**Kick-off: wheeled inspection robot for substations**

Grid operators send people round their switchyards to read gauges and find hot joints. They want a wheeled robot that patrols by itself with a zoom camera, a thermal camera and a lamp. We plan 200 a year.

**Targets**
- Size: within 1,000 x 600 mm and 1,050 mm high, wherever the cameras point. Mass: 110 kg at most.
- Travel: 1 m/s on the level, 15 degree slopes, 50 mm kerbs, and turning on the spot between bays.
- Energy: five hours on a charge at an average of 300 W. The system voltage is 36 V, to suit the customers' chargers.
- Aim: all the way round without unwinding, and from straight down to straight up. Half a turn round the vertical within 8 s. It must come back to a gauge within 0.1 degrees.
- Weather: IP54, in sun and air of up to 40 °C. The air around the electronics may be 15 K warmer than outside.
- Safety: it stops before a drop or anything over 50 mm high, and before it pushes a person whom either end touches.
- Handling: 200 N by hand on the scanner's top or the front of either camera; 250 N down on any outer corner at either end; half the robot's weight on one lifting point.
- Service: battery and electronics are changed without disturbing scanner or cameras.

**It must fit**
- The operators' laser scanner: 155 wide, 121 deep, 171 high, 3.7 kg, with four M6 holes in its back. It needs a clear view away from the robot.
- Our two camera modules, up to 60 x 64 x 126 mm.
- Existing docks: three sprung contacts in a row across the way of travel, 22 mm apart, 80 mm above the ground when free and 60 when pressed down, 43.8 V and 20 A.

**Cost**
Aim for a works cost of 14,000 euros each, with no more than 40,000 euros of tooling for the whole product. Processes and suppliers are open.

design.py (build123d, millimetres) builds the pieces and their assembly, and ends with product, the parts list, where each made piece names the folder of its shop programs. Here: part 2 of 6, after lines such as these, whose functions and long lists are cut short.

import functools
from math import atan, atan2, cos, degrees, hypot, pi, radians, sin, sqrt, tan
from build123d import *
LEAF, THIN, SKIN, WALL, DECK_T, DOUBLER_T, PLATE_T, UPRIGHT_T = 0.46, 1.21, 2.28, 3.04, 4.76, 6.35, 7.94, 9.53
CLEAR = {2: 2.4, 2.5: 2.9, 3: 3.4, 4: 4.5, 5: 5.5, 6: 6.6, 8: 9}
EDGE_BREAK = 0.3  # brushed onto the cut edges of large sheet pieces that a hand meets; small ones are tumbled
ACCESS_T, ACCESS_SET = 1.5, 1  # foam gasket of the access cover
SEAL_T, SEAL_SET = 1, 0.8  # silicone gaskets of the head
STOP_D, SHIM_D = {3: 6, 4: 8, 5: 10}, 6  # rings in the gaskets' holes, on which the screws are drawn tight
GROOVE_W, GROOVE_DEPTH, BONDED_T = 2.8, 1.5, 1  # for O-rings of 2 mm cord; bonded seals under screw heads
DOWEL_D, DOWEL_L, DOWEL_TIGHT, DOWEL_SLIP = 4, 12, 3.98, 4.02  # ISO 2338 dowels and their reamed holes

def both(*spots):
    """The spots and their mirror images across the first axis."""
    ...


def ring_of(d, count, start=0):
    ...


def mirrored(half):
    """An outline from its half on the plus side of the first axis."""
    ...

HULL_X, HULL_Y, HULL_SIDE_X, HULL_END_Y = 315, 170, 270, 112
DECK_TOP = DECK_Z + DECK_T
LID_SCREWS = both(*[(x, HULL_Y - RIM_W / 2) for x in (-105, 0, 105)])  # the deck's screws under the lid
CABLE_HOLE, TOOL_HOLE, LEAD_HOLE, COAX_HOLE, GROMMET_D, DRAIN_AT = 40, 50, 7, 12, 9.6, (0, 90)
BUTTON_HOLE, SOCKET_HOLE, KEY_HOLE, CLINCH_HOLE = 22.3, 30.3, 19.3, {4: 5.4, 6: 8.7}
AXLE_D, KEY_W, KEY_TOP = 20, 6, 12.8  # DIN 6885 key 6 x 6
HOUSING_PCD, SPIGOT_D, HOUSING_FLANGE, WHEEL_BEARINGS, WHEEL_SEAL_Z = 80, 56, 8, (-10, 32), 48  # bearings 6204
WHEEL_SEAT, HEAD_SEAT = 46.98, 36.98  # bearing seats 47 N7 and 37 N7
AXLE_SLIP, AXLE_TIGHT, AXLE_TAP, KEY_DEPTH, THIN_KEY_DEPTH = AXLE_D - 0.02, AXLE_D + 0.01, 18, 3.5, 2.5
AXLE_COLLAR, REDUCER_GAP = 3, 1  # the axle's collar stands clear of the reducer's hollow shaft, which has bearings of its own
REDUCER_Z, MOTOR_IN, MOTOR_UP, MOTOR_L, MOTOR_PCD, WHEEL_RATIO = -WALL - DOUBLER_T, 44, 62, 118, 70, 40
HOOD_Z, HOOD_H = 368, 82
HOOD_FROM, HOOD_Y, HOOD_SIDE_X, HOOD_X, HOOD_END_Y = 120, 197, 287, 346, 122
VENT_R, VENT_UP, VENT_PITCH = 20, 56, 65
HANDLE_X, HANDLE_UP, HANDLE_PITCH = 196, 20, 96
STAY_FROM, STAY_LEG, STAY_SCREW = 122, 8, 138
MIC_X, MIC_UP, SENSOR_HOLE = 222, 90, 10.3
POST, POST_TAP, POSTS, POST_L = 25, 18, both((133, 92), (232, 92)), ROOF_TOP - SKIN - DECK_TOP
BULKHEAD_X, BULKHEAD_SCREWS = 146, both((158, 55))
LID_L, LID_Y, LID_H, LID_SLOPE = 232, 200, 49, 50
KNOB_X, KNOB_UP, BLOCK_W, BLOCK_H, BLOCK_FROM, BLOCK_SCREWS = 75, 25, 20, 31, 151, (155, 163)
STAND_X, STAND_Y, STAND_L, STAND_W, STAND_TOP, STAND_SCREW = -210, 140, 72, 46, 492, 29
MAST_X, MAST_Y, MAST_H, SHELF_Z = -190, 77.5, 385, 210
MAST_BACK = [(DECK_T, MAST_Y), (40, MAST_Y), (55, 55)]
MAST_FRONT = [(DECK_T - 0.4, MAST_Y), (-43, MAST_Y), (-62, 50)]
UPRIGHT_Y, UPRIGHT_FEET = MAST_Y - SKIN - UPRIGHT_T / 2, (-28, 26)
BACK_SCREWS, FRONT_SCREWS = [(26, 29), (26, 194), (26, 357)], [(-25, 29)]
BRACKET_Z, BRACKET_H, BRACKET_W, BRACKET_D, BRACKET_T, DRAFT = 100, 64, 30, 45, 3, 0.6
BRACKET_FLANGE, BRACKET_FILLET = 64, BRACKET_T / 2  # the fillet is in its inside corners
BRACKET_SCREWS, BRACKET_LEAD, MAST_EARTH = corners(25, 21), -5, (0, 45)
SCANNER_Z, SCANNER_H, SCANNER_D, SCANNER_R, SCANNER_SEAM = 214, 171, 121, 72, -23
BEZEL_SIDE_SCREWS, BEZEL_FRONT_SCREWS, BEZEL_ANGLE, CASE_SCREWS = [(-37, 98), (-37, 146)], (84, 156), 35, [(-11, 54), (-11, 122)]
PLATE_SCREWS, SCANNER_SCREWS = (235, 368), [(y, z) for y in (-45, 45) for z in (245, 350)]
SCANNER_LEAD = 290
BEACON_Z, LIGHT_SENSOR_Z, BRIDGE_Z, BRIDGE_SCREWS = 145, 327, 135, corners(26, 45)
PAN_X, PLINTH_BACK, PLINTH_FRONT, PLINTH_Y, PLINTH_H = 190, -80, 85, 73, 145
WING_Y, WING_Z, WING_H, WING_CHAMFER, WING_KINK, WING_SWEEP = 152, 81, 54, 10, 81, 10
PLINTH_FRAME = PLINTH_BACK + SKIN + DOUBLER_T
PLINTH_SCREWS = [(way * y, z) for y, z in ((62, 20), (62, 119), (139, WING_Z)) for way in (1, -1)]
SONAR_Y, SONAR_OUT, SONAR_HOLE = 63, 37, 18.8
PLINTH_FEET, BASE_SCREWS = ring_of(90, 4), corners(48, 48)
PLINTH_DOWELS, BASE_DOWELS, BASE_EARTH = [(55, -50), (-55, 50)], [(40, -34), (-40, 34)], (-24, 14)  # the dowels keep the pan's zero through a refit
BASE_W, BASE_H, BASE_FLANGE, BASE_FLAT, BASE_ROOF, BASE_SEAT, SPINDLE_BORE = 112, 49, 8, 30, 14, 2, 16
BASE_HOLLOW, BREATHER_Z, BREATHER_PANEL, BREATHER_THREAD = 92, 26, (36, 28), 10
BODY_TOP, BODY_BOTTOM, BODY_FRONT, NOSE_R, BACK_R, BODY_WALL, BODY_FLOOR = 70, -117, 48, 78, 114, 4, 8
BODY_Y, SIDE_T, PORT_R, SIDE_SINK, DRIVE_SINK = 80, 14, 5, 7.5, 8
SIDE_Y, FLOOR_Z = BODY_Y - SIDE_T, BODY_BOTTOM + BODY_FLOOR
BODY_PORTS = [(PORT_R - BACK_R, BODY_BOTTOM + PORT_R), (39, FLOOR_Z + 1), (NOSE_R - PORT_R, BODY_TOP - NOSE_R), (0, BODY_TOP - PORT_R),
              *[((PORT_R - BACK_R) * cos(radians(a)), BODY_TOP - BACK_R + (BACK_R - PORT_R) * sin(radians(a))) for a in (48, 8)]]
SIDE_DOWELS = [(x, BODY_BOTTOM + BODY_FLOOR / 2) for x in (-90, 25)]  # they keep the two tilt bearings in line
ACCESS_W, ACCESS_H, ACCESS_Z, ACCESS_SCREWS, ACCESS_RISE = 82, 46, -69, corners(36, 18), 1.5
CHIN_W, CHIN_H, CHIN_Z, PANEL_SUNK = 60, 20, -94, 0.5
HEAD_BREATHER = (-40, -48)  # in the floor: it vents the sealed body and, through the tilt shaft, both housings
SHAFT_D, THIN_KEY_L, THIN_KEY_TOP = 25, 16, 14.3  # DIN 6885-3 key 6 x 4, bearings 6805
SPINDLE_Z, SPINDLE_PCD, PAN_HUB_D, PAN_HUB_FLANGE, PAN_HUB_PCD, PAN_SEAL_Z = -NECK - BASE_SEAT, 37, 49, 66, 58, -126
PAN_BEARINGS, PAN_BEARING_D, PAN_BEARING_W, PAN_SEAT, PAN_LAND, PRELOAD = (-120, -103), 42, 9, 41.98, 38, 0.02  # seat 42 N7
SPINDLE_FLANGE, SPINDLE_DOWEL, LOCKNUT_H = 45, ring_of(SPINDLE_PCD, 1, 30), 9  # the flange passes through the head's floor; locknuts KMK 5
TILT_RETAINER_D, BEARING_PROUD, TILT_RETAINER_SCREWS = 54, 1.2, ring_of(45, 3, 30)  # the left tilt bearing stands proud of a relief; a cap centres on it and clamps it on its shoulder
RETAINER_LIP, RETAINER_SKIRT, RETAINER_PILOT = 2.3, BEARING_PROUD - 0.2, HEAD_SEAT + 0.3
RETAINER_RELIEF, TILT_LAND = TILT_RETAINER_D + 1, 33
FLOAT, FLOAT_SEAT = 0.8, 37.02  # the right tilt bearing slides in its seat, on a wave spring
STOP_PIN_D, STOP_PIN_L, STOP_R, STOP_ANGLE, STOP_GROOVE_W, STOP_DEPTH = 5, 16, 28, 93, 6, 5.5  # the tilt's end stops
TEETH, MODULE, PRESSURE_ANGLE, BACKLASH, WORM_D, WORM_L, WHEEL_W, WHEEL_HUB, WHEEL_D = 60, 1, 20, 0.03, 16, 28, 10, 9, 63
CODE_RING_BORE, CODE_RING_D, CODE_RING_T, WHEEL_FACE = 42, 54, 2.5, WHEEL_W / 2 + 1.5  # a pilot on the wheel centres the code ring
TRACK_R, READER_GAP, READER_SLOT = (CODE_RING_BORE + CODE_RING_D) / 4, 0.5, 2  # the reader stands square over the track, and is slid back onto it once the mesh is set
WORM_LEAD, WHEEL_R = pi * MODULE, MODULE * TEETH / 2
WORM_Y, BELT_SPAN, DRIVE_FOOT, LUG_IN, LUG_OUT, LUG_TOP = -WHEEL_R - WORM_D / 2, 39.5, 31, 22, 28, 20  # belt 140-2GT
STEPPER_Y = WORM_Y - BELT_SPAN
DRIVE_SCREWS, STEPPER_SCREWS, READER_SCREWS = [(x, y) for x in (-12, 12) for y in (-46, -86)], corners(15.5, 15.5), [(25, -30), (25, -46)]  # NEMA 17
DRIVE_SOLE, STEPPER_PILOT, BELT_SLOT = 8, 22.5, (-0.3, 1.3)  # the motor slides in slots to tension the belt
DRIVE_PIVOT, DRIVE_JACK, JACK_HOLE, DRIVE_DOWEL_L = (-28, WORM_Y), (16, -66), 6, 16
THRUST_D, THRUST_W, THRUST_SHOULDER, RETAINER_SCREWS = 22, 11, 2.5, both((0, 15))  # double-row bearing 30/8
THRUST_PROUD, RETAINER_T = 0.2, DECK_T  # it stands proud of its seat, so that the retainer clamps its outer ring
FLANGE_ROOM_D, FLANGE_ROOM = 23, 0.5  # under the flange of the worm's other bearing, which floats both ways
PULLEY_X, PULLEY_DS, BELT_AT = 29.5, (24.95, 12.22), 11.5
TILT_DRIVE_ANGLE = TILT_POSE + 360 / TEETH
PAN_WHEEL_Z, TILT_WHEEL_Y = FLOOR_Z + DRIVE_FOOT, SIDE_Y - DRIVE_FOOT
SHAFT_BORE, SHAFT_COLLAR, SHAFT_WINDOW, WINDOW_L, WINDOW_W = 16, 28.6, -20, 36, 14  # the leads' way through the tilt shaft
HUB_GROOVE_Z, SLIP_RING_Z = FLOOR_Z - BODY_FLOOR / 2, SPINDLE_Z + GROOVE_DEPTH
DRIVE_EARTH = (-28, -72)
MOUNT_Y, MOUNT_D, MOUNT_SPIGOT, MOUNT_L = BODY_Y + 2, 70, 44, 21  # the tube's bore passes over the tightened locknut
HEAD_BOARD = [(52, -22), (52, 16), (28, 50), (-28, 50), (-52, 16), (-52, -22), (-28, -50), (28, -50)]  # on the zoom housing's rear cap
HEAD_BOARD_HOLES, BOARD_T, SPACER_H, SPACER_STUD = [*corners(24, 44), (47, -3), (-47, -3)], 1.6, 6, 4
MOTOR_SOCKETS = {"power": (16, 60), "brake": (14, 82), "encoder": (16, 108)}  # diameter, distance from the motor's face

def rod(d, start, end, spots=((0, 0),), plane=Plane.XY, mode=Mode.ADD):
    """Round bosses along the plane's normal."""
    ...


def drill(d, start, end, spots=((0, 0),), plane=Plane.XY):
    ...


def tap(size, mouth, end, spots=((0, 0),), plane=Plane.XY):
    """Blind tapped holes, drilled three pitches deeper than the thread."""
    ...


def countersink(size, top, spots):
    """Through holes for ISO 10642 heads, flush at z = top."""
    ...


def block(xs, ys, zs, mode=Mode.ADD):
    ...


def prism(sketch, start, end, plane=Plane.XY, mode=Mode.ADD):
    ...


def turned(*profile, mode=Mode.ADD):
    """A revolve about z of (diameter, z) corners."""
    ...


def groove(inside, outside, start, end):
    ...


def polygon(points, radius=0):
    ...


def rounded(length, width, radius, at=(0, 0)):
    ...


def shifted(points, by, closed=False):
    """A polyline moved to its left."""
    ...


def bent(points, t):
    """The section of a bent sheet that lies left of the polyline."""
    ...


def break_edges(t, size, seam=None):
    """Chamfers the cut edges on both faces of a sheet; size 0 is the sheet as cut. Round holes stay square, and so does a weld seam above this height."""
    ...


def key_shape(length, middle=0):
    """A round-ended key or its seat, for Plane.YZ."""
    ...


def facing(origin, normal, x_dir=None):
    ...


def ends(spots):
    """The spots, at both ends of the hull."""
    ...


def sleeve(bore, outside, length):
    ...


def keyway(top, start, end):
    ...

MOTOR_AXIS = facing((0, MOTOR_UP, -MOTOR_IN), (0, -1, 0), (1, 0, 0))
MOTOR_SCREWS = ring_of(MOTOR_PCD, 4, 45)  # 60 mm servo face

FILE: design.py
def make_reducer():
    with BuildPart() as case:
        prism(rounded(70, 70, 12), -78, -12)
        rod(94, -12, 0)
        rod(58, 10, 30, plane=MOTOR_AXIS)
        prism(rounded(60, 60, 4), 0, 10, MOTOR_AXIS)
        drill(SPIGOT_D + 0.1, -4, 0)
        drill(30.2, -72, -4)
        drill(50.1, 0, 3.5, plane=MOTOR_AXIS)
        drill(22.2, 0, MOTOR_UP - 21.9, plane=MOTOR_AXIS)
        drill(16.2, 0, MOTOR_UP - 8, plane=MOTOR_AXIS)
        drill(6, -12, 0, ring_of(HOUSING_PCD, 6))
        drill(4, 0, 10, MOTOR_SCREWS, MOTOR_AXIS)
    return case.part


def make_reducer_output():
    with BuildPart() as output:
        rod(30, -71.9, WHEEL_BEARINGS[0] - AXLE_COLLAR - REDUCER_GAP - REDUCER_Z)
        drill(AXLE_D + 0.02, -58, 0)
        keyway(KEY_TOP, -58, 0)
    return output.part


def make_reducer_input():
    with BuildPart() as pinion:
        turned((0, MOTOR_UP - 15.3), (11, MOTOR_UP - 15.3), (16, MOTOR_UP - 22), (22, MOTOR_UP - 22), (22, 3.1), (14.02, 3.1), (14.02, 30), (0, 30))
        block((0, 9.3), (-2.5, 2.5), (0, 30), Mode.SUBTRACT)
    return pinion.part


def make_wheel_motor():
    with BuildPart() as motor:
        prism(rounded(60, 60, 4), -8, 0)
        prism(polygon([(30, 13), (13, 30), (-13, 30), (-30, 13), (-30, -13), (-13, -30), (13, -30), (30, -13)]), -68, -8)
        rod(58, -98, -68)  # brake
        rod(52, -MOTOR_L, -98)  # encoder
        rod(50, 0, 3)
        for d, back in MOTOR_SOCKETS.values():
            rod(d, 20, 42, [(0, -back)], Plane.XZ)  # keyed sockets
        drill(14.2, -60, 3)
        drill(CLEAR[4], -8, 0, MOTOR_SCREWS)
    return motor.part


def make_shaft(d, start, end, flat=0, key=0):
    """A motor's rotor shaft, with its flat or its 5 x 5 key."""
    with BuildPart() as shaft:
        turned((0, start), (d, start), (d, end - 0.5), (d - 1, end), (0, end))
        if flat:
            block((d / 2 - 0.5, d), (-d, d), (end - flat, end), Mode.SUBTRACT)
        if key:
            block((0, d / 2 + 2), (-2.5, 2.5), (end - 2 - key, end - 2))
    return shaft.part


# ======== Hoods and lid (z = 0 at their lower edge)
HOOD_EDGE = mirrored([(HOOD_FROM, -HOOD_Y), (HOOD_SIDE_X, -HOOD_Y), (HOOD_X, -HOOD_END_Y)])


def facet(k, along=None, up=0):
    """A plane on a hood's outer face: facets 0 (the -y side) to 4; along the lower edge from its middle, and up the slope."""
    a, b = Vector(HOOD_EDGE[k]), Vector(HOOD_EDGE[k + 1])
    way = (b - a).normalized()
    plane = facing((a + b) / 2, Vector(way.Y, -way.X, 1), way)
    return plane.shift_origin(plane.from_local_coords((along or 0, up)))


def side_facet(way, x, up):
    return facet(0 if way < 0 else 4, -way * (x - (HOOD_FROM + HOOD_SIDE_X) / 2), up)


def stand_seat(dx=0):
    return side_facet(-1, -STAND_X + dx, (HOOD_Y - STAND_Y) * sqrt(2))


VENTS = [*[facet(2, k * VENT_PITCH, VENT_UP) for k in (-1, 0, 1)], facet(1, 4, VENT_UP), facet(3, -4, VENT_UP)]
# A key reaches the deck's other screws through the vents; battery and electrics are changed through the hatch, with the deck left on
DECK_SCREWS = [*LID_SCREWS, *ends([tuple(vent.from_local_coords((0, VENT_R / 2 + 0.5)))[:2] for vent in VENTS])]


def hood(edge):
    with BuildPart(mode=Mode.PRIVATE) as form:
        prism(polygon(HOOD_EDGE), 0, HOOD_H)
        for k in range(5):
            split(bisect_by=facet(k), keep=Keep.BOTTOM)
        fillet([e for e in form.edges() if 1 < e.center().Z < HOOD_H - 1 and e.center().X > HOOD_FROM + 1], 2 * SKIN)
    add(Solid.thicken(Shell([f for f in form.faces() if 0.1 < f.normal_at().Z < 0.9]), -SKIN))
    with BuildSketch(mode=Mode.PRIVATE) as vent:
        Circle(VENT_R)
        Rectangle(2 * VENT_R, VENT_R, align=(Align.CENTER, Align.MIN), mode=Mode.INTERSECT)
    for plane in VENTS:
        prism(vent.sketch, -SKIN - 1, 1, plane, Mode.SUBTRACT)
    break_edges(SKIN, edge, seam=HOOD_H - 2 * SKIN)
    for way in (1, -1):
        drill(CLEAR[5], -SKIN - 1, 1, [(-HANDLE_PITCH / 2, 0), (HANDLE_PITCH / 2, 0)], side_facet(way, HANDLE_X, HANDLE_UP))


def make_front_hood(edge=EDGE_BREAK):
    with BuildPart() as skirt:
        hood(edge)
        drill(3.8, -SKIN - 1, 1, [(-STAND_SCREW, 0), (STAND_SCREW, 0)], stand_seat())
        drill(16, -SKIN - 1, 1, plane=stand_seat())  # aerial lead
    return skirt.part


def make_rear_hood(edge=EDGE_BREAK):
    with BuildPart() as skirt:
        hood(edge)
        drill(SENSOR_HOLE, -SKIN - 1, 1, plane=side_facet(-1, MIC_X, MIC_UP))
    return skirt.part


def make_hood_roof():
    with BuildPart() as roof:
        prism(polygon(shifted(HOOD_EDGE, HOOD_H + SKIN / sqrt(2) + 0.05), 4), 0, SKIN)
        prism(rounded(80, 154, 6, (PAN_X, 0)), 0, SKIN, mode=Mode.SUBTRACT)
        drill(CLEAR[6], 0, SKIN, POSTS)
    return roof.part


def foot_plate():
    prism(polygon(shifted(HOOD_EDGE, HOOD_H + 1), 2), 0, PLATE_T)
    drill(TOOL_HOLE, 0, PLATE_T, [(PAN_X, 0)])
    countersink(6, PLATE_T, POSTS)


def make_mast_foot():
    with BuildPart() as foot:
        foot_plate()
        drill(CLEAR[5], 0, PLATE_T, both(*[(-MAST_X - x, UPRIGHT_Y) for x in UPRIGHT_FEET]))
    return foot.part


def make_plinth_foot():
    with BuildPart() as foot:
        foot_plate()
        drill(6, 0, PLATE_T, [(PAN_X + x, y) for x, y in PLINTH_FEET])
        drill(DOWEL_TIGHT, 0, PLATE_T, [(PAN_X + x, y) for x, y in PLINTH_DOWELS])
    return foot.part


def post_section():
    with BuildSketch(mode=Mode.PRIVATE) as section:
        RectangleRounded(POST, POST, 1.5)
        with PolarLocations(0, 4):
            add(polygon(mirrored([(POST, 3), (POST / 2 - 2, 3), (POST / 2 - 2, 5.5), (POST / 2 - 4, 5.5), (POST / 2 - 6.5, 3)]), 0.5), mode=Mode.SUBTRACT)
        Circle(2.5, mode=Mode.SUBTRACT)
    return section.sketch


def make_post():
    with BuildPart() as post:
        prism(post_section(), 0, POST_L)
        drill(6, 0, POST_TAP)
        drill(6, POST_L - POST_TAP, POST_L)
    return post.part


def make_bulkhead():
    height, top, side = POST_L - 2, HOOD_Y - HOOD_H - 3, STAY_FROM - 2
    with BuildPart() as wall:
        prism(bent([(0, height), (0, 0), (19, 0)], SKIN), -HULL_Y, HULL_Y, Plane.XZ)
        prism(polygon([(side, 0), (side, height - side + top), (top, height), (-top, height), (-side, height - side + top), (-side, 0)]), 0, 20, Plane.YZ, Mode.INTERSECT)
        drill(CLEAR[4], 0, SKIN, [(x - BULKHEAD_X, y) for x, y in BULKHEAD_SCREWS])
    return wall.part


def knob_seat(x, way):
    slope = radians(LID_SLOPE)
    return facing((x, way * (LID_Y - KNOB_UP * cos(slope)), KNOB_UP * sin(slope)), (0, way * sin(slope), cos(slope)), (1, 0, 0))


def make_lid(edge=EDGE_BREAK):
    top = LID_Y - LID_H / tan(radians(LID_SLOPE))
    with BuildPart() as lid:
        prism(bent([(LID_Y, 0), (top, LID_H), (-top, LID_H), (-LID_Y, 0)], SKIN), -LID_L / 2, LID_L / 2, Plane.YZ)
        break_edges(SKIN, edge)
        for way in (1, -1):
            drill(7, -SKIN - 1, 1, [(-KNOB_X, 0), (KNOB_X, 0)], knob_seat(0, way))
    return lid.part


def make_knob_block():
    seat = Plane(Pos(0, 0, HOOD_Z - DECK_TOP) * knob_seat(0, 1).offset(-SKIN).location)
    with BuildPart() as wedge:
        block((-BLOCK_W / 2, BLOCK_W / 2), (BLOCK_FROM, LID_Y), (0, BLOCK_H))
        split(bisect_by=seat, keep=Keep.BOTTOM)
        tap(6, 0, -14, plane=seat)
        drill(CLEAR[4], 0, BLOCK_H, [(0, y) for y in BLOCK_SCREWS])
    return wedge.part


def make_star_knob():
    with BuildPart() as knob:
        with BuildSketch(Plane.XY.offset(7)) as star:
            Circle(19)
            with PolarLocations(27, 5):
                Circle(12.5, mode=Mode.SUBTRACT)
            fillet(star.vertices(), 3)
        extrude(amount=13)
        fillet(knob.edges().group_by(Axis.Z)[-1], 2)
        rod(16, 0, 7)
        rod(6, -14, 0)
    return knob.part


def make_handle():
    half = HANDLE_PITCH / 2
    with BuildPart() as handle:
        with BuildLine(Plane.XZ):
            FilletPolyline((-half, 0), (-half, 29), (half, 29), (half, 0), radius=21)
        with BuildSketch():
            with Locations((-half, 0)):
                Ellipse(5.5, 7.5)
        sweep()
        drill(5, 0, 8, [(-half, 0), (half, 0)])
    return handle.part


def make_handle_stay():  # leads a handle's load past the hood into the deck
    def under_hood(up, depth):
        return HOOD_Y - (up + depth) / sqrt(2), HOOD_Z - DECK_TOP + (up - depth) / sqrt(2)

    knee = under_hood(44, SKIN + STAY_LEG)
    with BuildPart() as stay:
        prism(polygon([(STAY_FROM, 0), (knee[0], 0), knee, under_hood(12, SKIN + STAY_LEG), under_hood(12, SKIN), under_hood(66, SKIN), (STAY_FROM, 20)], 1.5), -UPRIGHT_T / 2, UPRIGHT_T / 2, Plane.YZ)
        drill(CLEAR[5], -STAY_LEG, 0, plane=facing((0, *under_hood(HANDLE_UP, SKIN)), (0, 1, 1)))
        tap(5, 0, 12, [(0, STAY_SCREW)])
    return stay.part


def make_aerial_stand():
    """z = 0 on top; it stands on the hood's slope, which falls toward +y."""
    drop = STAND_TOP - HOOD_Z - HOOD_Y + STAND_Y
    slope = facing((0, 0, -drop), (0, 1, 1), (1, 0, 0))
    with BuildPart() as stand:
        prism(rounded(STAND_L, STAND_W, 3), -2 * drop, 0)
        prism(rounded(STAND_L - 5, STAND_W - 5, 1), -2 * drop, -BRACKET_T, mode=Mode.SUBTRACT)
        for way in (1, -1):
            block((way * (STAND_SCREW - 4.5), way * (STAND_L / 2 - 1)), (-6, 13), (-2 * drop, -drop + 16))
        split(bisect_by=slope, keep=Keep.TOP)
        drill(2.8, 0, 11, [(-STAND_SCREW, 0), (STAND_SCREW, 0)], slope)
        drill(SENSOR_HOLE, -BRACKET_T, 0)
    return stand.part


# ======== Mast
def side_holes(d, spots):
    drill(d, -MAST_Y, MAST_Y, spots, Plane.XZ)


BRACKET_SPOTS = [(x, BRACKET_Z + z) for x, z in BRACKET_SCREWS]


def make_mast_upright():
    front, back = MAST_FRONT[1][0] + 5, MAST_BACK[1][0] - 3
    with BuildPart() as upright:
        prism(polygon([(front, 0), (back, 0), (back, MAST_H - 2), (DECK_T, MAST_H - 2), (DECK_T, SHELF_Z - 2), (front, SHELF_Z - 2)], 1), -UPRIGHT_T / 2, UPRIGHT_T / 2, Plane.XZ)
        side_holes(4, [*BACK_SCREWS, *FRONT_SCREWS, *BRACKET_SPOTS, MAST_EARTH])
        side_holes(COAX_HOLE, [(BRACKET_LEAD, BRACKET_Z - 10)])
        tap(5, 0, 14, [(x, 0) for x in UPRIGHT_FEET])
        tap(4, DECK_T, DECK_T + 10, [(0, z) for z in PLATE_SCREWS], Plane.YZ)
    return upright.part


def make_scanner_plate():
    """Drawn flat: x across the mast, y up, z toward the scanner."""
    with BuildPart() as plate:
        block((-MAST_Y, MAST_Y), (SHELF_Z + SKIN + 0.5, MAST_H - 0.3), (0, DECK_T))
        countersink(4, DECK_T, [(way * UPRIGHT_Y, z) for z in PLATE_SCREWS for way in (1, -1)])
        drill(CLEAR[6], 0, DECK_T, SCANNER_SCREWS)
        prism(rounded(60, 44, 8, (0, SCANNER_LEAD)), 0, DECK_T, mode=Mode.SUBTRACT)
    return plate.part


def make_mast_back(edge=EDGE_BREAK):
    face = Plane.YZ.offset(MAST_BACK[-1][0])
    with BuildPart() as cover:
        prism(bent(mirrored(MAST_BACK)[::-1], SKIN), 0, MAST_H)
        break_edges(SKIN, edge)
        side_holes(CLEAR[4], [*BACK_SCREWS, *[spot for spot in BRACKET_SPOTS if spot[0] > 0]])
        drill(CLEAR[4], -SKIN, 0, [(y, BRIDGE_Z + z) for y, z in BRIDGE_SCREWS], face)
        drill(36, -SKIN, 0, [(0, BRIDGE_Z)], face)  # for the bridge's plugs
        drill(SENSOR_HOLE, -SKIN, 0, [(0, LIGHT_SENSOR_Z)], face)
    return cover.part


def make_mast_front():
    with BuildPart() as cover:
        prism(bent(mirrored(MAST_FRONT), SKIN), 0, SHELF_Z)
        side_holes(CLEAR[4], [*FRONT_SCREWS, *[spot for spot in BRACKET_SPOTS if spot[0] < 0]])
        side_holes(COAX_HOLE, [(BRACKET_LEAD, BRACKET_Z - 10)])
        drill(BUTTON_HOLE, 0, SKIN, [(0, BEACON_Z)], Plane.YZ.offset(MAST_FRONT[-1][0]))
    return cover.part


def make_mast_cap():
    with BuildPart() as cap:
        prism(polygon(mirrored([(0, MAST_Y), *MAST_BACK[1:]]), 2 * SKIN), 0, SKIN)
    return cap.part


def make_mast_shelf():
    with BuildPart() as shelf:
        prism(polygon(mirrored(MAST_FRONT), 2 * SKIN), 0, SKIN)
    return shelf.part


AERIAL_SEAT = Pos(0, BRACKET_H / 2, 0) * Rot(DRAFT, 0, 0) * Pos(0, 0, BRACKET_D / 2 + 1) * Rot(-90, 0, 0)


def bracket_moulding():
    """z out from the mast's side, y up."""
    w, h, t = BRACKET_W, BRACKET_H, BRACKET_T
    with BuildPart() as moulding:
        extrude(rounded(BRACKET_FLANGE, h + 4 * t, 2), t)
        extrude(rounded(w, h, 2), BRACKET_D, taper=DRAFT)
        fillet(moulding.faces().filter_by(Plane.XY).sort_by(Axis.Z)[1].inner_wires()[0].edges(), BRACKET_FILLET)
        extrude(rounded(BRACKET_FLANGE, h, 2), BRACKET_D, taper=DRAFT, mode=Mode.INTERSECT)  # the flange ends flush with the box
        extrude(rounded(w + 8, 2.6, 1, (0, (h - 2.6) / 2)), BRACKET_D + 3, taper=DRAFT)
        extrude(rounded(w - 2 * t, h - 2 * t, 2), BRACKET_D - t, taper=DRAFT, mode=Mode.SUBTRACT)
        fillet(moulding.faces().sort_by_distance((0, 0, BRACKET_D - t))[0].edges(), BRACKET_FILLET)
        drill(CLEAR[4], 0, t, BRACKET_SCREWS)
    return moulding.part


def make_aerial_bracket():
    with BuildPart() as bracket:
        add(bracket_moulding())
        drill(SENSOR_HOLE, -BRACKET_T - 1, 1, plane=Plane(AERIAL_SEAT))
    return bracket.part


def scanner_plan(inset=0):
    with BuildSketch(mode=Mode.PRIVATE) as plan:
        add(polygon(mirrored([(-inset, MAST_Y - inset), (inset - SCANNER_D, MAST_Y - inset)])))
        fillet(plan.vertices().group_by(Axis.X)[0], SCANNER_R - inset)
    return plan.sketch


def scanner_opening():
    """The window's outline, seen from the side."""
    with BuildSketch(mode=Mode.PRIVATE) as side:
        add(polygon([(-SCANNER_D - 5, 76), (-27, 76), (-27, SCANNER_H - 5), (-SCANNER_D - 5, SCANNER_H - 5)]))
        fillet(side.vertices().group_by(Axis.X)[-1], 24)
    return side.sketch


def scanner_sides(spots):
    return [facing((x, way * MAST_Y, z), (0, way, 0)) for way in (1, -1) for x, z in spots]


BEZEL_SEATS = [*scanner_sides(BEZEL_SIDE_SCREWS), *[facing((SCANNER_R - SCANNER_D - x, way * (MAST_Y - SCANNER_R + y), z), (-x, way * y, 0))
                                                    for x, y in ring_of(2 * SCANNER_R, 1, BEZEL_ANGLE) for way in (1, -1) for z in BEZEL_FRONT_SCREWS]]
CASE_SEATS = scanner_sides(CASE_SCREWS)


def screw_seats(seats):
    """Spot-faced tapped holes for the scanner's own screws."""
    for seat in seats:
        drill(7, -1, 1, plane=seat)
        drill(3, -8, 0, plane=seat)


def make_scanner():
    with BuildPart() as scanner:
        prism(scanner_plan(), 0, SCANNER_H)
        prism(scanner_opening(), -MAST_Y, MAST_Y, Plane.XZ, Mode.SUBTRACT)
        prism(polygon([(-SCANNER_D, 0), (-SCANNER_D + 42, 0), (-SCANNER_D, 38)]), -MAST_Y, MAST_Y, Plane.XZ, Mode.SUBTRACT)
        for way in (1, -1):
            block((-19, 0), (way * (MAST_Y - 9), way * MAST_Y), (60, 116), Mode.SUBTRACT)
            block((SCANNER_SEAM - 0.5, SCANNER_SEAM + 0.5), (way * (MAST_Y - 1), way * MAST_Y), (0, SCANNER_H), Mode.SUBTRACT)
        screw_seats(CASE_SEATS)
        drill(6, -10, 0, [(y, z - SCANNER_Z) for y, z in SCANNER_SCREWS], Plane.YZ)
        rod(14, 0, 12, [(y, SCANNER_LEAD - SCANNER_Z) for y in (-14, 14)], Plane.YZ)  # M12 sockets
    return scanner.part


def make_scanner_window():
    low, high = 92, SCANNER_H - 24
    with BuildPart() as window:
        prism(scanner_plan(), 0, SCANNER_H)
        prism(scanner_opening(), -MAST_Y, MAST_Y, Plane.XZ, Mode.INTERSECT)
        prism(rounded(SCANNER_D, high - low, 14, (-SCANNER_D / 2 - 46, (low + high) / 2)), -MAST_Y, MAST_Y, Plane.XZ, Mode.SUBTRACT)
        with Locations((-SCANNER_D + 56, 0, (low + high) / 2)):
            Cone(52, 44, high - low)
        prism(scanner_opening(), -MAST_Y, MAST_Y, Plane.XZ, Mode.INTERSECT)
        screw_seats(BEZEL_SEATS)
    return window.part


def make_radio_bridge():
    """z out from the mast's back, y up."""
    with BuildPart() as bridge:
        prism(polygon([(-42, 0), (42, 0), (42, 22), (26, 36), (-26, 36), (-42, 22)]), -52, 66, Plane.XZ)
        block((-46, 46), (52, 72), (0, 40))
        block((-45, 45), (-70, -56), (0, 39))
        drill(4, 0, 8, BRIDGE_SCREWS)
        rod(12, -8, 0, [(0, -8)])  # network socket
    return bridge.part


# ======== Plinth
def plinth_outline(inset=0):
    """The cross, seen along x."""
    low, high = WING_Z - WING_H / 2, WING_Z + WING_H / 2
    half = [(PLINTH_Y, 0), (PLINTH_Y, low), (WING_Y, low), (WING_Y, high - WING_CHAMFER), (WING_Y - WING_CHAMFER, high), (PLINTH_Y, high), (PLINTH_Y, PLINTH_H)]
    return shifted([*half, *[(-y, z) for y, z in reversed(half)]], inset, closed=True)


def make_plinth_back(edge=EDGE_BREAK):
    with BuildPart() as back:
        prism(polygon(plinth_outline(), 2), 0, SKIN)
        break_edges(SKIN, edge)
        drill(CLEAR[4], 0, SKIN, PLINTH_SCREWS)
    return back.part


def make_plinth_frame():
    with BuildPart() as frame:
        prism(polygon(plinth_outline(), 2), 0, DOUBLER_T)
        prism(rounded(2 * PLINTH_Y - 42, PLINTH_H - 28, 8, (0, PLINTH_H / 2)), 0, DOUBLER_T, mode=Mode.SUBTRACT)
        prism(rounded(2 * WING_Y - 48, WING_H - 22, 8, (0, WING_Z)), 0, DOUBLER_T, mode=Mode.SUBTRACT)
        drill(4, 0, DOUBLER_T, PLINTH_SCREWS)
    return frame.part


WING_TIP = PLINTH_FRONT - (WING_Y - WING_KINK) * tan(radians(WING_SWEEP))
FRONT_LINE = mirrored([(WING_TIP, -WING_Y), (PLINTH_FRONT, -WING_KINK)])


def sonar_seats():
    seats = []
    for way in (1, -1):
        sweep_by = radians(way * WING_SWEEP)
        seats.append(facing((PLINTH_FRONT, way * SONAR_Y, WING_Z), (1, 0, 0), (0, 0, 1)))
        seats.append(facing((PLINTH_FRONT - SONAR_OUT * abs(sin(sweep_by)), way * (WING_KINK + SONAR_OUT * cos(sweep_by)), WING_Z), (cos(sweep_by), sin(sweep_by), 0), (0, 0, 1)))
    return seats


def formed(line, plane, start, end, outline, outline_plane):
    """A thin sheet left of the line, trimmed square to an outline."""
    with BuildPart(mode=Mode.PRIVATE) as trim:
        prism(polygon(outline), -400, 400, outline_plane)
    with BuildLine(mode=Mode.PRIVATE) as section:
        FilletPolyline(*line, radius=2 * SKIN)
    faces = [Face.extrude(plane.offset(start) * edge, plane.z_dir * (end - start)) for edge in section.wire().order_edges()]
    shell = Shell([piece for face in faces for piece in (face & trim.part).faces()])
    inward = plane.from_local_coords(shifted(line, 1)[0]) - plane.from_local_coords(line[0])
    nearest = shell.faces().sort_by_distance(plane.from_local_coords((*line[0], (start + end) / 2)))[0]
    add(Solid.thicken(shell, SKIN if nearest.normal_at().dot(inward) > 0 else -SKIN))


def make_plinth_front(edge=EDGE_BREAK):
    with BuildPart() as front:
        formed(FRONT_LINE, Plane.XY, 0, PLINTH_H, plinth_outline(), Plane.YZ)
        break_edges(SKIN, edge)
        for seat in sonar_seats():
            drill(SONAR_HOLE, -SKIN - 1, 1, plane=seat)
    return front.part


def wing():
    inside = shifted(FRONT_LINE, SKIN + 0.1)
    with BuildPart() as channel:
        formed(plinth_outline()[1:6], Plane.YZ, PLINTH_FRAME, PLINTH_FRONT, [(PLINTH_BACK, 0), (inside[2][0], 0), inside[2], (inside[3][0] - 0.2, WING_Y + 1), (PLINTH_BACK, WING_Y + 1)], Plane.XY)
    return channel.part


def make_left_wing():
    return wing()


def make_right_wing():
    with BuildPart() as channel:
        add(mirror(wing(), Plane.XZ, mode=Mode.PRIVATE))
    return channel.part


def make_plinth_side():
    """Drawn flat: x forward, y up."""
    front, low, high = PLINTH_FRONT - SKIN, WING_Z - WING_H / 2 + SKIN, WING_Z + WING_H / 2 - SKIN
    with BuildPart() as side:
        block((PLINTH_FRAME, front), (DOUBLER_T, PLINTH_H - DOUBLER_T), (0, SKIN))
        prism(rounded(120, high - low - 8, 8, (front, WING_Z)), 0, SKIN, mode=Mode.SUBTRACT)  # room for the ultrasonic sensors
    return side.part


def plinth_plate():
    block((PLINTH_FRAME, PLINTH_FRONT - SKIN), (-PLINTH_Y, PLINTH_Y), (0, DOUBLER_T))
    drill(TOOL_HOLE, 0, DOUBLER_T)  # for the leads, and a driver to the spindle's screws


def make_plinth_floor():
    with BuildPart() as floor:
        plinth_plate()
        drill(CLEAR[6], 0, DOUBLER_T, PLINTH_FEET)
        drill(DOWEL_SLIP, 0, DOUBLER_T, PLINTH_DOWELS)
    return floor.part


def make_plinth_top():
    with BuildPart() as top:
        plinth_plate()
        drill(13, 0, DOUBLER_T, PLINTH_FEET)  # for the screws below and their driver
        drill(6, 0, DOUBLER_T, BASE_SCREWS)
        drill(DOWEL_TIGHT, 0, DOUBLER_T, BASE_DOWELS)
    return top.part


# ======== Pan axis
BASE_SIDE = Plane.XZ.offset(BASE_W / 2 - PANEL_SUNK)


def make_pan_base():
    half = BASE_W / 2
    with BuildPart() as base:
        prism(rounded(BASE_W, BASE_W, 7), 0, BASE_FLANGE)
        prism(polygon([(half, BASE_FLAT), (BASE_FLAT, half), (-BASE_FLAT, half), (-half, BASE_FLAT), (-half, -BASE_FLAT), (-BASE_FLAT, -half), (BASE_FLAT, -half), (half, -BASE_FLAT)], 6), BASE_FLANGE, BASE_H)
        drill(BASE_HOLLOW, 0, BASE_H - BASE_ROOF)
        prism(rounded(*BREATHER_PANEL, 3.2, (0, BREATHER_Z)), 0, PANEL_SUNK, BASE_SIDE, Mode.SUBTRACT)
        drill(BREATHER_THREAD, 0, -BASE_W / 4, [(0, BREATHER_Z)], BASE_SIDE)
        drill(SPINDLE_FLANGE + 0.05, BASE_H - BASE_SEAT, BASE_H)
        drill(SPINDLE_BORE, 0, BASE_H)
        drill(CLEAR[4], 0, BASE_H, ring_of(SPINDLE_PCD, 6))
        drill(CLEAR[6], 0, BASE_FLANGE, BASE_SCREWS)
        drill(DOWEL_SLIP, BASE_H - BASE_SEAT - DOWEL_L / 2 - 2, BASE_H, SPINDLE_DOWEL)
        drill(DOWEL_SLIP, 0, DOWEL_L / 2 + 2, BASE_DOWELS)
        tap(4, BASE_H - BASE_ROOF, BASE_H - BASE_ROOF + 8, [BASE_EARTH])
    return base.part


def threaded_end(seat_end, way):
    """Relief and M25 x 1.5 thread for a locknut whose face is at seat_end, as (diameter, z); the full thread runs through the nut's locking insert."""
    return [(d, seat_end + way * z) for d, z in ((SHAFT_D, -3), (22.6, -3), (22.6, -0.5), (SHAFT_D, -0.5), (SHAFT_D, LOCKNUT_H + 1.5), (22.6, LOCKNUT_H + 2.7))]


PAN_NUT_Z, PAN_KEY_Z = PAN_WHEEL_Z + WHEEL_FACE, PAN_WHEEL_Z - WHEEL_W / 2 - 0.5
SPINDLE_TOP = threaded_end(PAN_NUT_Z, 1)[-1][1]


def thin_key_seat(middle):
    prism(key_shape(THIN_KEY_L, middle), SHAFT_D / 2 - THIN_KEY_DEPTH, SHAFT_D, Plane.YZ, Mode.SUBTRACT)

def make_pan_spindle():
    flange = SPINDLE_Z + 10
    with BuildPart() as spindle:
        turned((24.2, SPINDLE_Z), (SPINDLE_FLANGE - 1, SPINDLE_Z), (SPINDLE_FLANGE, SPINDLE_Z + 0.5), (SPINDLE_FLANGE, flange), (28, flange), (28, PAN_BEARINGS[0] - 0.5), (27, PAN_BEARINGS[0]), (SHAFT_D, PAN_BEARINGS[0]),
               *threaded_end(PAN_NUT_Z, 1), (SPINDLE_BORE + 1, SPINDLE_TOP), (SPINDLE_BORE, SPINDLE_TOP - 0.5), (SPINDLE_BORE, SLIP_RING_Z + 2), (24.2, SLIP_RING_Z + 2))
        thin_key_seat(PAN_KEY_Z)
        drill(4, SPINDLE_Z, flange, ring_of(SPINDLE_PCD, 6))
        drill(DOWEL_TIGHT, SPINDLE_Z, flange, SPINDLE_DOWEL)
    return spindle.part


def make_pan_hub():
    low, high = PAN_BEARINGS
    neck, top, lead_in = PAN_HUB_D - 0.05, high + PAN_BEARING_W, PAN_BEARING_D + 1
    with BuildPart() as hub:
        turned((lead_in, PAN_SEAL_Z), (neck - 1, PAN_SEAL_Z), (neck, PAN_SEAL_Z + 0.5), (neck, FLOOR_Z), (PAN_HUB_FLANGE, FLOOR_Z), (PAN_HUB_FLANGE, FLOOR_Z + 8),
               (PAN_HUB_D, FLOOR_Z + 8), (PAN_HUB_D, top - 0.5), (PAN_HUB_D - 1, top), (lead_in, top), (PAN_SEAT, top - 0.5), (PAN_SEAT, high),
               (PAN_LAND, high), (PAN_LAND, low + PAN_BEARING_W), (PAN_SEAT, low + PAN_BEARING_W), (PAN_SEAT, PAN_SEAL_Z + 0.5))
        groove(PAN_HUB_D - 2 * GROOVE_DEPTH, PAN_HUB_D, HUB_GROOVE_Z - GROOVE_W / 2, HUB_GROOVE_Z + GROOVE_W / 2)
        drill(4, FLOOR_Z, FLOOR_Z + 8, ring_of(PAN_HUB_PCD, 4, 45))
    return hub.part


def make_thrust_ring():
    return sleeve(SHAFT_D + 0.05, 28.6, PAN_WHEEL_Z - WHEEL_W / 2 - WHEEL_HUB - PAN_BEARINGS[1] - PAN_BEARING_W)


def make_pan_spacer():  # ground to suit its hub and pair of bearings
    return sleeve(SHAFT_D + 0.05, 28.6, PAN_BEARINGS[1] - PAN_BEARINGS[0] - PAN_BEARING_W - PRELOAD)


def make_slip_ring():
    with BuildPart() as capsule:
        turned((0, 0), (24, 0), (24, 2), (15.6, 2), (15.6, 44), (7.2, 44), (7.2, 40), (12.2, 40), (12.2, 4), (0, 4))
    return capsule.part


# ======== Worm drive, the same for pan and tilt (z along the wheel's axis)
WORM_BORE, WORM_SEAT, FLANK = 19.02, LUG_OUT - 4.5, tan(radians(PRESSURE_ANGLE))
THRUST_OUT = WORM_SEAT + THRUST_W
THRUST_FACE = THRUST_OUT - THRUST_PROUD
WORM_ENDS = 0.5 - THRUST_OUT, PULLEY_X + 15.5
WORM_ROOT, WORM_GAP = WORM_D - 2.5 * MODULE, WORM_LEAD / 2 - 2.5 * MODULE * FLANK


def tooth_gap(z):
    """The gap that the worm's thread sweeps out of the wheel at height z: there it acts as a rack, which rolls on the pitch circle."""
    tip, advance, flanks = sqrt((WORM_D / 2 + 1.5 * MODULE) ** 2 - z**2), WORM_LEAD / (2 * pi), []
    for way in (1, -1):
        flanks.append([])
        for y in (tip + (WORM_D / 2 - 1.7 * MODULE - tip) * k / 3 for k in range(4)):
            radius, height = hypot(y, z), y - WORM_D / 2
            x = way * (WORM_LEAD / 4 + BACKLASH / 2 - (radius - WORM_D / 2) * FLANK) + advance * atan2(z, y)
            touch = height / (way * FLANK * y / radius + advance * z / radius**2)
            flanks[-1].append(Vector(touch, height - WHEEL_R, z).rotate(Axis.Z, degrees((x - touch) / WHEEL_R)))
    with BuildLine(mode=Mode.PRIVATE) as gap:
        Spline(*flanks[0])
        Line(flanks[0][-1], flanks[1][-1])
        Spline(*flanks[1][::-1])
        Line(flanks[1][0], flanks[0][0])
    return Face(gap.wire())


def make_worm_wheel():  # throated, so that the worm bears on it along lines: 140 MPa at the rated torque, 310 under a hand's 200 N
    bore, back, face = SHAFT_D + 0.02, -WHEEL_W / 2 - WHEEL_HUB, WHEEL_W / 2
    with BuildPart(mode=Mode.PRIVATE) as gap:
        loft([tooth_gap(k * (face + 0.2) / 3) for k in range(-3, 4)])
    with BuildPart() as wheel:
        turned((bore + 1, back), (39, back), (40, back + 0.5), (40, -face), (WHEEL_D, -face), (WHEEL_D, face), (CODE_RING_BORE - 0.05, face), (CODE_RING_BORE - 0.05, WHEEL_FACE), (bore, WHEEL_FACE), (bore, back + 0.5))
        Torus(-WORM_Y, WORM_D / 2 - MODULE, mode=Mode.SUBTRACT)
        keyway(THIN_KEY_TOP, back, WHEEL_FACE)
        add([Rot(0, 0, (k + 0.5) * 360 / TEETH) * gap.part for k in range(TEETH)], mode=Mode.SUBTRACT, clean=False)
    return wheel.part


WORM_TIP, JOURNAL_D, WORM_NECK, WORM_TAP, WORM_FLAT = WORM_D + 2 * MODULE, 8, 11, 8, (PULLEY_X + 0.5, PULLEY_X + 7.5)
WORM_BLANK = [(0, WORM_ENDS[0]), (JOURNAL_D - 0.6, WORM_ENDS[0]), (JOURNAL_D, WORM_ENDS[0] + 0.3), (JOURNAL_D, -WORM_SEAT), (WORM_NECK, -WORM_SEAT), (WORM_NECK, -WORM_L / 2),
              (WORM_ROOT - 0.5, -WORM_L / 2), (WORM_TIP, 2.5 - WORM_L / 2), (WORM_TIP, WORM_L / 2 - 2.5), (WORM_ROOT - 0.5, WORM_L / 2), (WORM_NECK, WORM_L / 2),
              (WORM_NECK, WORM_SEAT), (JOURNAL_D, WORM_SEAT), (JOURNAL_D, WORM_ENDS[1] - 0.3), (JOURNAL_D - 0.6, WORM_ENDS[1]), (0, WORM_ENDS[1])]


def make_worm():  # its flanks are turned, hardened and polished, not ground
    tip = WORM_TIP
    wide = WORM_GAP / 2 + (tip + 0.4 - WORM_ROOT) / 2 * FLANK
    with BuildPart(mode=Mode.PRIVATE) as groove:
        with BuildLine():
            Helix(WORM_LEAD, WORM_LEAD, WORM_D / 2)
        sweep(Plane.XZ * polygon([(WORM_ROOT / 2, -WORM_GAP / 2), (tip / 2 + 0.2, -wide), (tip / 2 + 0.2, wide), (WORM_ROOT / 2, WORM_GAP / 2)]), is_frenet=True)
    with BuildPart() as worm:
        turned(*WORM_BLANK)
        for k in range(-5, 5):
            add(Pos(0, 0, k * WORM_LEAD) * Rot(0, 0, 90) * groove.part, mode=Mode.SUBTRACT, clean=False)
        block((JOURNAL_D / 2 - 0.5, 5), (-5, 5), WORM_FLAT, Mode.SUBTRACT)  # flat for the pulley's set screw
        tap(4, WORM_ENDS[0], WORM_ENDS[0] + WORM_TAP)
        tap(4, WORM_ENDS[1], WORM_ENDS[1] - WORM_TAP)
    return worm.part


def make_worm_bracket():
    near, far, sole = WORM_Y + 15, STEPPER_Y - 19.5, DRIVE_SOLE - DRIVE_FOOT
    with BuildPart() as bracket:
        prism(polygon([(LUG_OUT, far), (LUG_OUT, near), (-THRUST_FACE, near), (-THRUST_FACE, far + 15), (15 - THRUST_FACE, far)]), -DRIVE_FOOT, sole)
        block((LUG_IN, LUG_OUT), (far, near), (-DRIVE_FOOT, LUG_TOP))
        block((-THRUST_FACE, THRUST_SHOULDER - WORM_SEAT), (WORM_Y - 17, near), (-DRIVE_FOOT, LUG_TOP))  # takes the worm's thrust, both ways
        drill(WHEEL_D + 4, -DRIVE_FOOT, LUG_TOP)
        drill(WORM_BORE, -THRUST_FACE, LUG_OUT, [(WORM_Y, 0)], Plane.YZ)  # bearing F698, free to slide
        drill(FLANGE_ROOM_D, LUG_OUT - FLANGE_ROOM, LUG_OUT, [(WORM_Y, 0)], Plane.YZ)
        drill(THRUST_D - 0.01, -THRUST_FACE, -WORM_SEAT, [(WORM_Y, 0)], Plane.YZ)
        tap(3, -THRUST_FACE, 7 - THRUST_FACE, [(WORM_Y + y, z) for y, z in RETAINER_SCREWS], Plane.YZ)
        drill(DOWEL_SLIP, -DRIVE_FOOT, sole + 2, [DRIVE_PIVOT])
        drill(JACK_HOLE, -DRIVE_FOOT, sole, [DRIVE_JACK])
        drill(4, DRIVE_JACK[0], LUG_OUT, [(DRIVE_JACK[1], sole - DRIVE_SOLE / 2)], Plane.YZ)
        with BuildSketch(Plane.YZ.offset(LUG_IN)):
            with Locations((STEPPER_Y + sum(BELT_SLOT) / 2, 0)):
                SlotCenterToCenter(BELT_SLOT[1] - BELT_SLOT[0], STEPPER_PILOT)
                with Locations(*STEPPER_SCREWS):
                    SlotCenterToCenter(BELT_SLOT[1] - BELT_SLOT[0], CLEAR[3])
        extrude(amount=LUG_OUT - LUG_IN, mode=Mode.SUBTRACT)
        drill(4, -DRIVE_FOOT, sole, [*DRIVE_SCREWS, DRIVE_EARTH])
        tap(3, LUG_TOP, LUG_TOP - 7, READER_SCREWS)
    return bracket.part


def make_bearing_retainer():
    with BuildPart() as retainer:
        prism(rounded(THRUST_D + 4, 2 * RETAINER_SCREWS[0][1] + 8, 8), 0, RETAINER_T)
        drill(THRUST_D - 4, 0, RETAINER_T)
        drill(CLEAR[3], 0, RETAINER_T, RETAINER_SCREWS)
    return retainer.part


def make_stepper():
    with BuildPart() as motor:
        block((-21, 21), (-21, 21), (-40, 0))
        chamfer(motor.edges().filter_by(Axis.Z), 3)
        rod(22, 0, 2)
        block((-25, -21), (-8, 8), (-38, -30))  # keyed socket
        drill(5.1, -34, 2)
        drill(3, -5, 0, STEPPER_SCREWS)
    return motor.part


def make_pulley(outside, bore):  # without its teeth
    flange = outside + 3.5
    with BuildPart() as pulley:
        turned((bore, 0), (11, 0), (11, 0.5), (16, 0.5), (16, 7), (flange, 7), (flange, 8), (outside, 8), (outside, 15), (flange, 15), (flange, 16), (bore, 16))
        drill(3, 0, 8, [(0, 4)], Plane.YZ)
    return pulley.part


def make_belt():  # without its teeth
    def loop(extra):
        big, small, span = PULLEY_DS[0] / 2 + extra, PULLEY_DS[1] / 2 + extra, BELT_SPAN
        lean = (big - small) / span
        with BuildSketch(mode=Mode.PRIVATE) as inside:
            with BuildLine():
                a, b = [(big * sqrt(1 - lean**2), -big * lean), (small * sqrt(1 - lean**2), -span - small * lean)]
                ThreePointArc(a, (0, big), (-a[0], a[1]))
                ThreePointArc(b, (0, -span - small), (-b[0], b[1]))
                Line(a, b)
                Line((-a[0], a[1]), (-b[0], b[1]))
            make_face()
        return inside.sketch

    with BuildPart() as belt:
        prism(loop(0.6), -3, 3)
        prism(loop(0), -3, 3, mode=Mode.SUBTRACT)
    return belt.part


def make_encoder_reader():
    top = LUG_TOP + 4
    with BuildPart() as reader:
        prism(polygon([(-6, -19), (-6, -30), (14, -51), (LUG_OUT + 1, -51), (LUG_OUT + 1, -19)]), LUG_TOP, top)
        prism(rounded(8, 5, 0, (0, -TRACK_R)), WHEEL_W / 2 + CODE_RING_T + READER_GAP, LUG_TOP)  # the sensing head
        with BuildSketch(Plane.XY.offset(LUG_TOP)):
            with Locations(*READER_SCREWS):
                SlotCenterToCenter(READER_SLOT, CLEAR[3], rotation=90)
        extrude(amount=top - LUG_TOP, mode=Mode.SUBTRACT)
    return reader.part


# ======== Head body (profiles: x forward, y up)
def body_profile(wall=0, floor=0):
    nose_z, back_z, front = BODY_TOP - NOSE_R, BODY_TOP - BACK_R, BODY_FRONT - wall
    chin = (front, nose_z - sqrt((NOSE_R - wall) ** 2 - front**2))
    with BuildSketch(mode=Mode.PRIVATE) as profile:
        with BuildLine():
            ThreePointArc((0, BODY_TOP - wall), (NOSE_R - wall, nose_z), chin)
            toe = [(front, FLOOR_Z)] if wall else [(front, FLOOR_Z), (front - BODY_FLOOR, BODY_BOTTOM)]
            Polyline(chin, *toe, (wall - BACK_R, BODY_BOTTOM + floor), (wall - BACK_R, back_z))
            RadiusArc((wall - BACK_R, back_z), (0, BODY_TOP - wall), BACK_R - wall)
        make_face()
        fillet(profile.vertices().sort_by_distance(chin)[0], 7 + wall)
        if not wall:
            fillet(profile.vertices().filter_by_position(Axis.Y, BODY_BOTTOM, FLOOR_Z), 4)
    return profile.sketch


def with_ports(outside, inside, ports):
    """An extruded section with a boss for each screw."""
    with BuildSketch(mode=Mode.PRIVATE) as room:
        add(inside)
        with Locations(*ports):
            Circle(PORT_R, mode=Mode.SUBTRACT)
    hollow = room.faces().sort_by(SortBy.AREA)[-1]
    roots = [v for v in hollow.vertices() if any(abs((Vector(v) - Vector(port)).length - PORT_R) < 0.001 for port in ports) and not any((Vector(v) - Vector(port) - Vector(PORT_R, 0)).length < 0.001 for port in ports)]
    with BuildSketch(mode=Mode.PRIVATE) as section:
        add(outside)
        add(hollow.fillet_2d(1, roots), mode=Mode.SUBTRACT)
    return section.sketch


def body_section():
    return with_ports(body_profile(), body_profile(BODY_WALL, BODY_FLOOR), BODY_PORTS)


def gasket(section, holes, dowels=()):
    with BuildPart() as seal:
        prism(section, 0, SEAL_T)
        drill(SHIM_D, 0, SEAL_T, holes)
        if dowels:
            drill(DOWEL_D + 0.2, 0, SEAL_T, dowels)
    return seal.part


PAN_DRIVE = Pos(0, 0, PAN_WHEEL_Z) * Rot(0, 0, -90)
SHELL_Y = SIDE_Y - SEAL_SET
BODY_BACK = facing((-BACK_R, 0, ACCESS_Z), (-1, 0, 0), (0, -1, 0))


def make_head_shell():
    with BuildPart() as shell:
        prism(body_section(), -SHELL_Y, SHELL_Y, Plane.XZ)
        for way in (1, -1):
            tap(4, way * SHELL_Y, way * (SHELL_Y - 13), BODY_PORTS, Plane.XZ)
            drill(DOWEL_TIGHT, way * SHELL_Y, way * (SHELL_Y - DOWEL_L / 2 - 2), SIDE_DOWELS, Plane.XZ)
        turned((0, BODY_BOTTOM), (PAN_HUB_D, BODY_BOTTOM), (PAN_HUB_D, FLOOR_Z - 1), (PAN_HUB_D + 2, FLOOR_Z), (0, FLOOR_Z), mode=Mode.SUBTRACT)  # with a lead-in for the hub's O-ring
        drill(DOWEL_TIGHT, BODY_BOTTOM, FLOOR_Z, [(y, -x) for x, y in (DRIVE_PIVOT, DRIVE_JACK)])
        prism(rounded(CHIN_W, CHIN_H, 3.2, (0, CHIN_Z)), BODY_FRONT - PANEL_SUNK, BODY_FRONT, Plane.YZ, Mode.SUBTRACT)
        drill(CLEAR[4], BODY_BOTTOM, FLOOR_Z, [*ring_of(PAN_HUB_PCD, 4, 45), *[(y, -x) for x, y in DRIVE_SCREWS]])
        drill(BREATHER_THREAD, BODY_BOTTOM, FLOOR_Z, [HEAD_BREATHER])
        prism(rounded(ACCESS_W - 22, ACCESS_H - 18, 6), -BODY_WALL, 0, BODY_BACK, Mode.SUBTRACT)
        drill(3, -BODY_WALL, 0, ACCESS_SCREWS, BODY_BACK)
    return shell.part


def make_side_gasket():
    return gasket(body_section(), BODY_PORTS, SIDE_DOWELS)


def make_access_cover():
    with BuildPart() as cover:
        prism(rounded(ACCESS_W, ACCESS_H, 4), 0, THIN)
        prism(rounded(ACCESS_W - 20, ACCESS_H - 8, 4), THIN, THIN + ACCESS_RISE)
        drill(CLEAR[3], 0, THIN, ACCESS_SCREWS)
    return cover.part


def make_access_gasket():
    with BuildPart() as seal:
        prism(rounded(ACCESS_W, ACCESS_H, 4), 0, ACCESS_T)
        prism(rounded(ACCESS_W - 22, ACCESS_H - 18, 6), 0, ACCESS_T, mode=Mode.SUBTRACT)
        drill(STOP_D[3], 0, ACCESS_T, ACCESS_SCREWS)
    return seal.part


PLATE_SEAT = SIDE_T - 4.5
TILT_DRIVE_SPOTS, TILT_DRIVE_DOWELS = ([tuple(Vector(y, -x).rotate(Axis.Z, TILT_DRIVE_ANGLE))[:2] for x, y in spots] for spots in (DRIVE_SCREWS, (DRIVE_PIVOT, DRIVE_JACK)))


def side_plate(way, seat, depth):
    """z = 0 is the inner face; the outer face is at z = way * SIDE_T. seat, depth: for the tilt bearing."""
    outer = way * SIDE_T
    prism(body_profile(), 0, outer)
    fillet([e for e in BuildPart._get_context().edges() if abs(e.center().Z - outer) < 0.01], 2)
    turned(*[(d, way * z) for d, z in ((0, 0), (seat + 1, 0), (seat, 0.5), (seat, depth), (TILT_LAND, depth), (TILT_LAND, 9), (HEAD_SEAT, 9), (HEAD_SEAT, SIDE_T - 0.5), (38, SIDE_T), (0, SIDE_T))], mode=Mode.SUBTRACT)
    drill(CLEAR[4], 0, outer, BODY_PORTS)
    drill(SIDE_SINK, way * PLATE_SEAT, outer, BODY_PORTS)
    drill(DOWEL_SLIP, 0, way * (DOWEL_L / 2 + 1), SIDE_DOWELS)


def stop_groove():
    """The way of the stop pin, which stands on top when the cameras look level."""
    half = STOP_ANGLE - degrees((STOP_GROOVE_W - STOP_PIN_D) / 2 / STOP_R)
    with BuildSketch(mode=Mode.PRIVATE) as way:
        with BuildLine(mode=Mode.PRIVATE) as middle:
            CenterArc((0, 0), STOP_R, 90 - half, 2 * half)
        SlotArc(middle.edge(), STOP_GROOVE_W)
    return way.sketch


def make_left_side_plate():
    with BuildPart() as plate:
        side_plate(-1, HEAD_SEAT, 7)
        drill(CLEAR[4], 0, -SIDE_T, TILT_DRIVE_SPOTS)
        drill(DRIVE_SINK, -PLATE_SEAT, -SIDE_T, TILT_DRIVE_SPOTS)
        drill(DOWEL_TIGHT, 0, -SIDE_T, TILT_DRIVE_DOWELS)
        prism(stop_groove(), -SIDE_T, STOP_DEPTH - SIDE_T, mode=Mode.SUBTRACT)
        turned((0, 0), (RETAINER_RELIEF, 0), (RETAINER_RELIEF, -BEARING_PROUD), (HEAD_SEAT + 1, -BEARING_PROUD), (HEAD_SEAT, -BEARING_PROUD - 0.5), (0, -BEARING_PROUD - 0.5), mode=Mode.SUBTRACT)
        tap(3, -BEARING_PROUD, -6.7, TILT_RETAINER_SCREWS)
    return plate.part


def make_tilt_retainer():
    with BuildPart() as retainer:
        rod(TILT_RETAINER_D, -RETAINER_SKIRT, RETAINER_LIP)
        drill(TILT_LAND, 0, RETAINER_LIP)
        drill(RETAINER_PILOT, -RETAINER_SKIRT, 0)
        ends = retainer.faces().sort_by(Axis.Z)
        chamfer([*ends[-1].edges(), *ends[0].inner_wires()[0].edges()], 0.3)
        drill(CLEAR[3], -RETAINER_SKIRT, RETAINER_LIP, TILT_RETAINER_SCREWS)
    return retainer.part


def make_right_side_plate():
    with BuildPart() as plate:
        side_plate(1, FLOAT_SEAT, 7 + FLOAT)
    return plate.part


def make_head_board():
    with BuildPart() as board:
        prism(polygon(HEAD_BOARD, 2), 0, BOARD_T)
        drill(3.2, 0, BOARD_T, HEAD_BOARD_HOLES)
    return board.part


# ======== Tilt axis (z along the shaft, toward the left)
TILT_NUT_Y, MOUNT_KEY_Y, WHEEL_KEY_Y = MOUNT_Y + MOUNT_L, MOUNT_Y + 9.5, TILT_WHEEL_Y + WHEEL_HUB / 2
SHAFT_END = threaded_end(TILT_NUT_Y, 1)[-1][1]


def shaft_window(wider=0):
    return rounded(WINDOW_W + 2 * wider, WINDOW_L + 2 * wider, 6.5 + wider, (0, SHAFT_WINDOW))
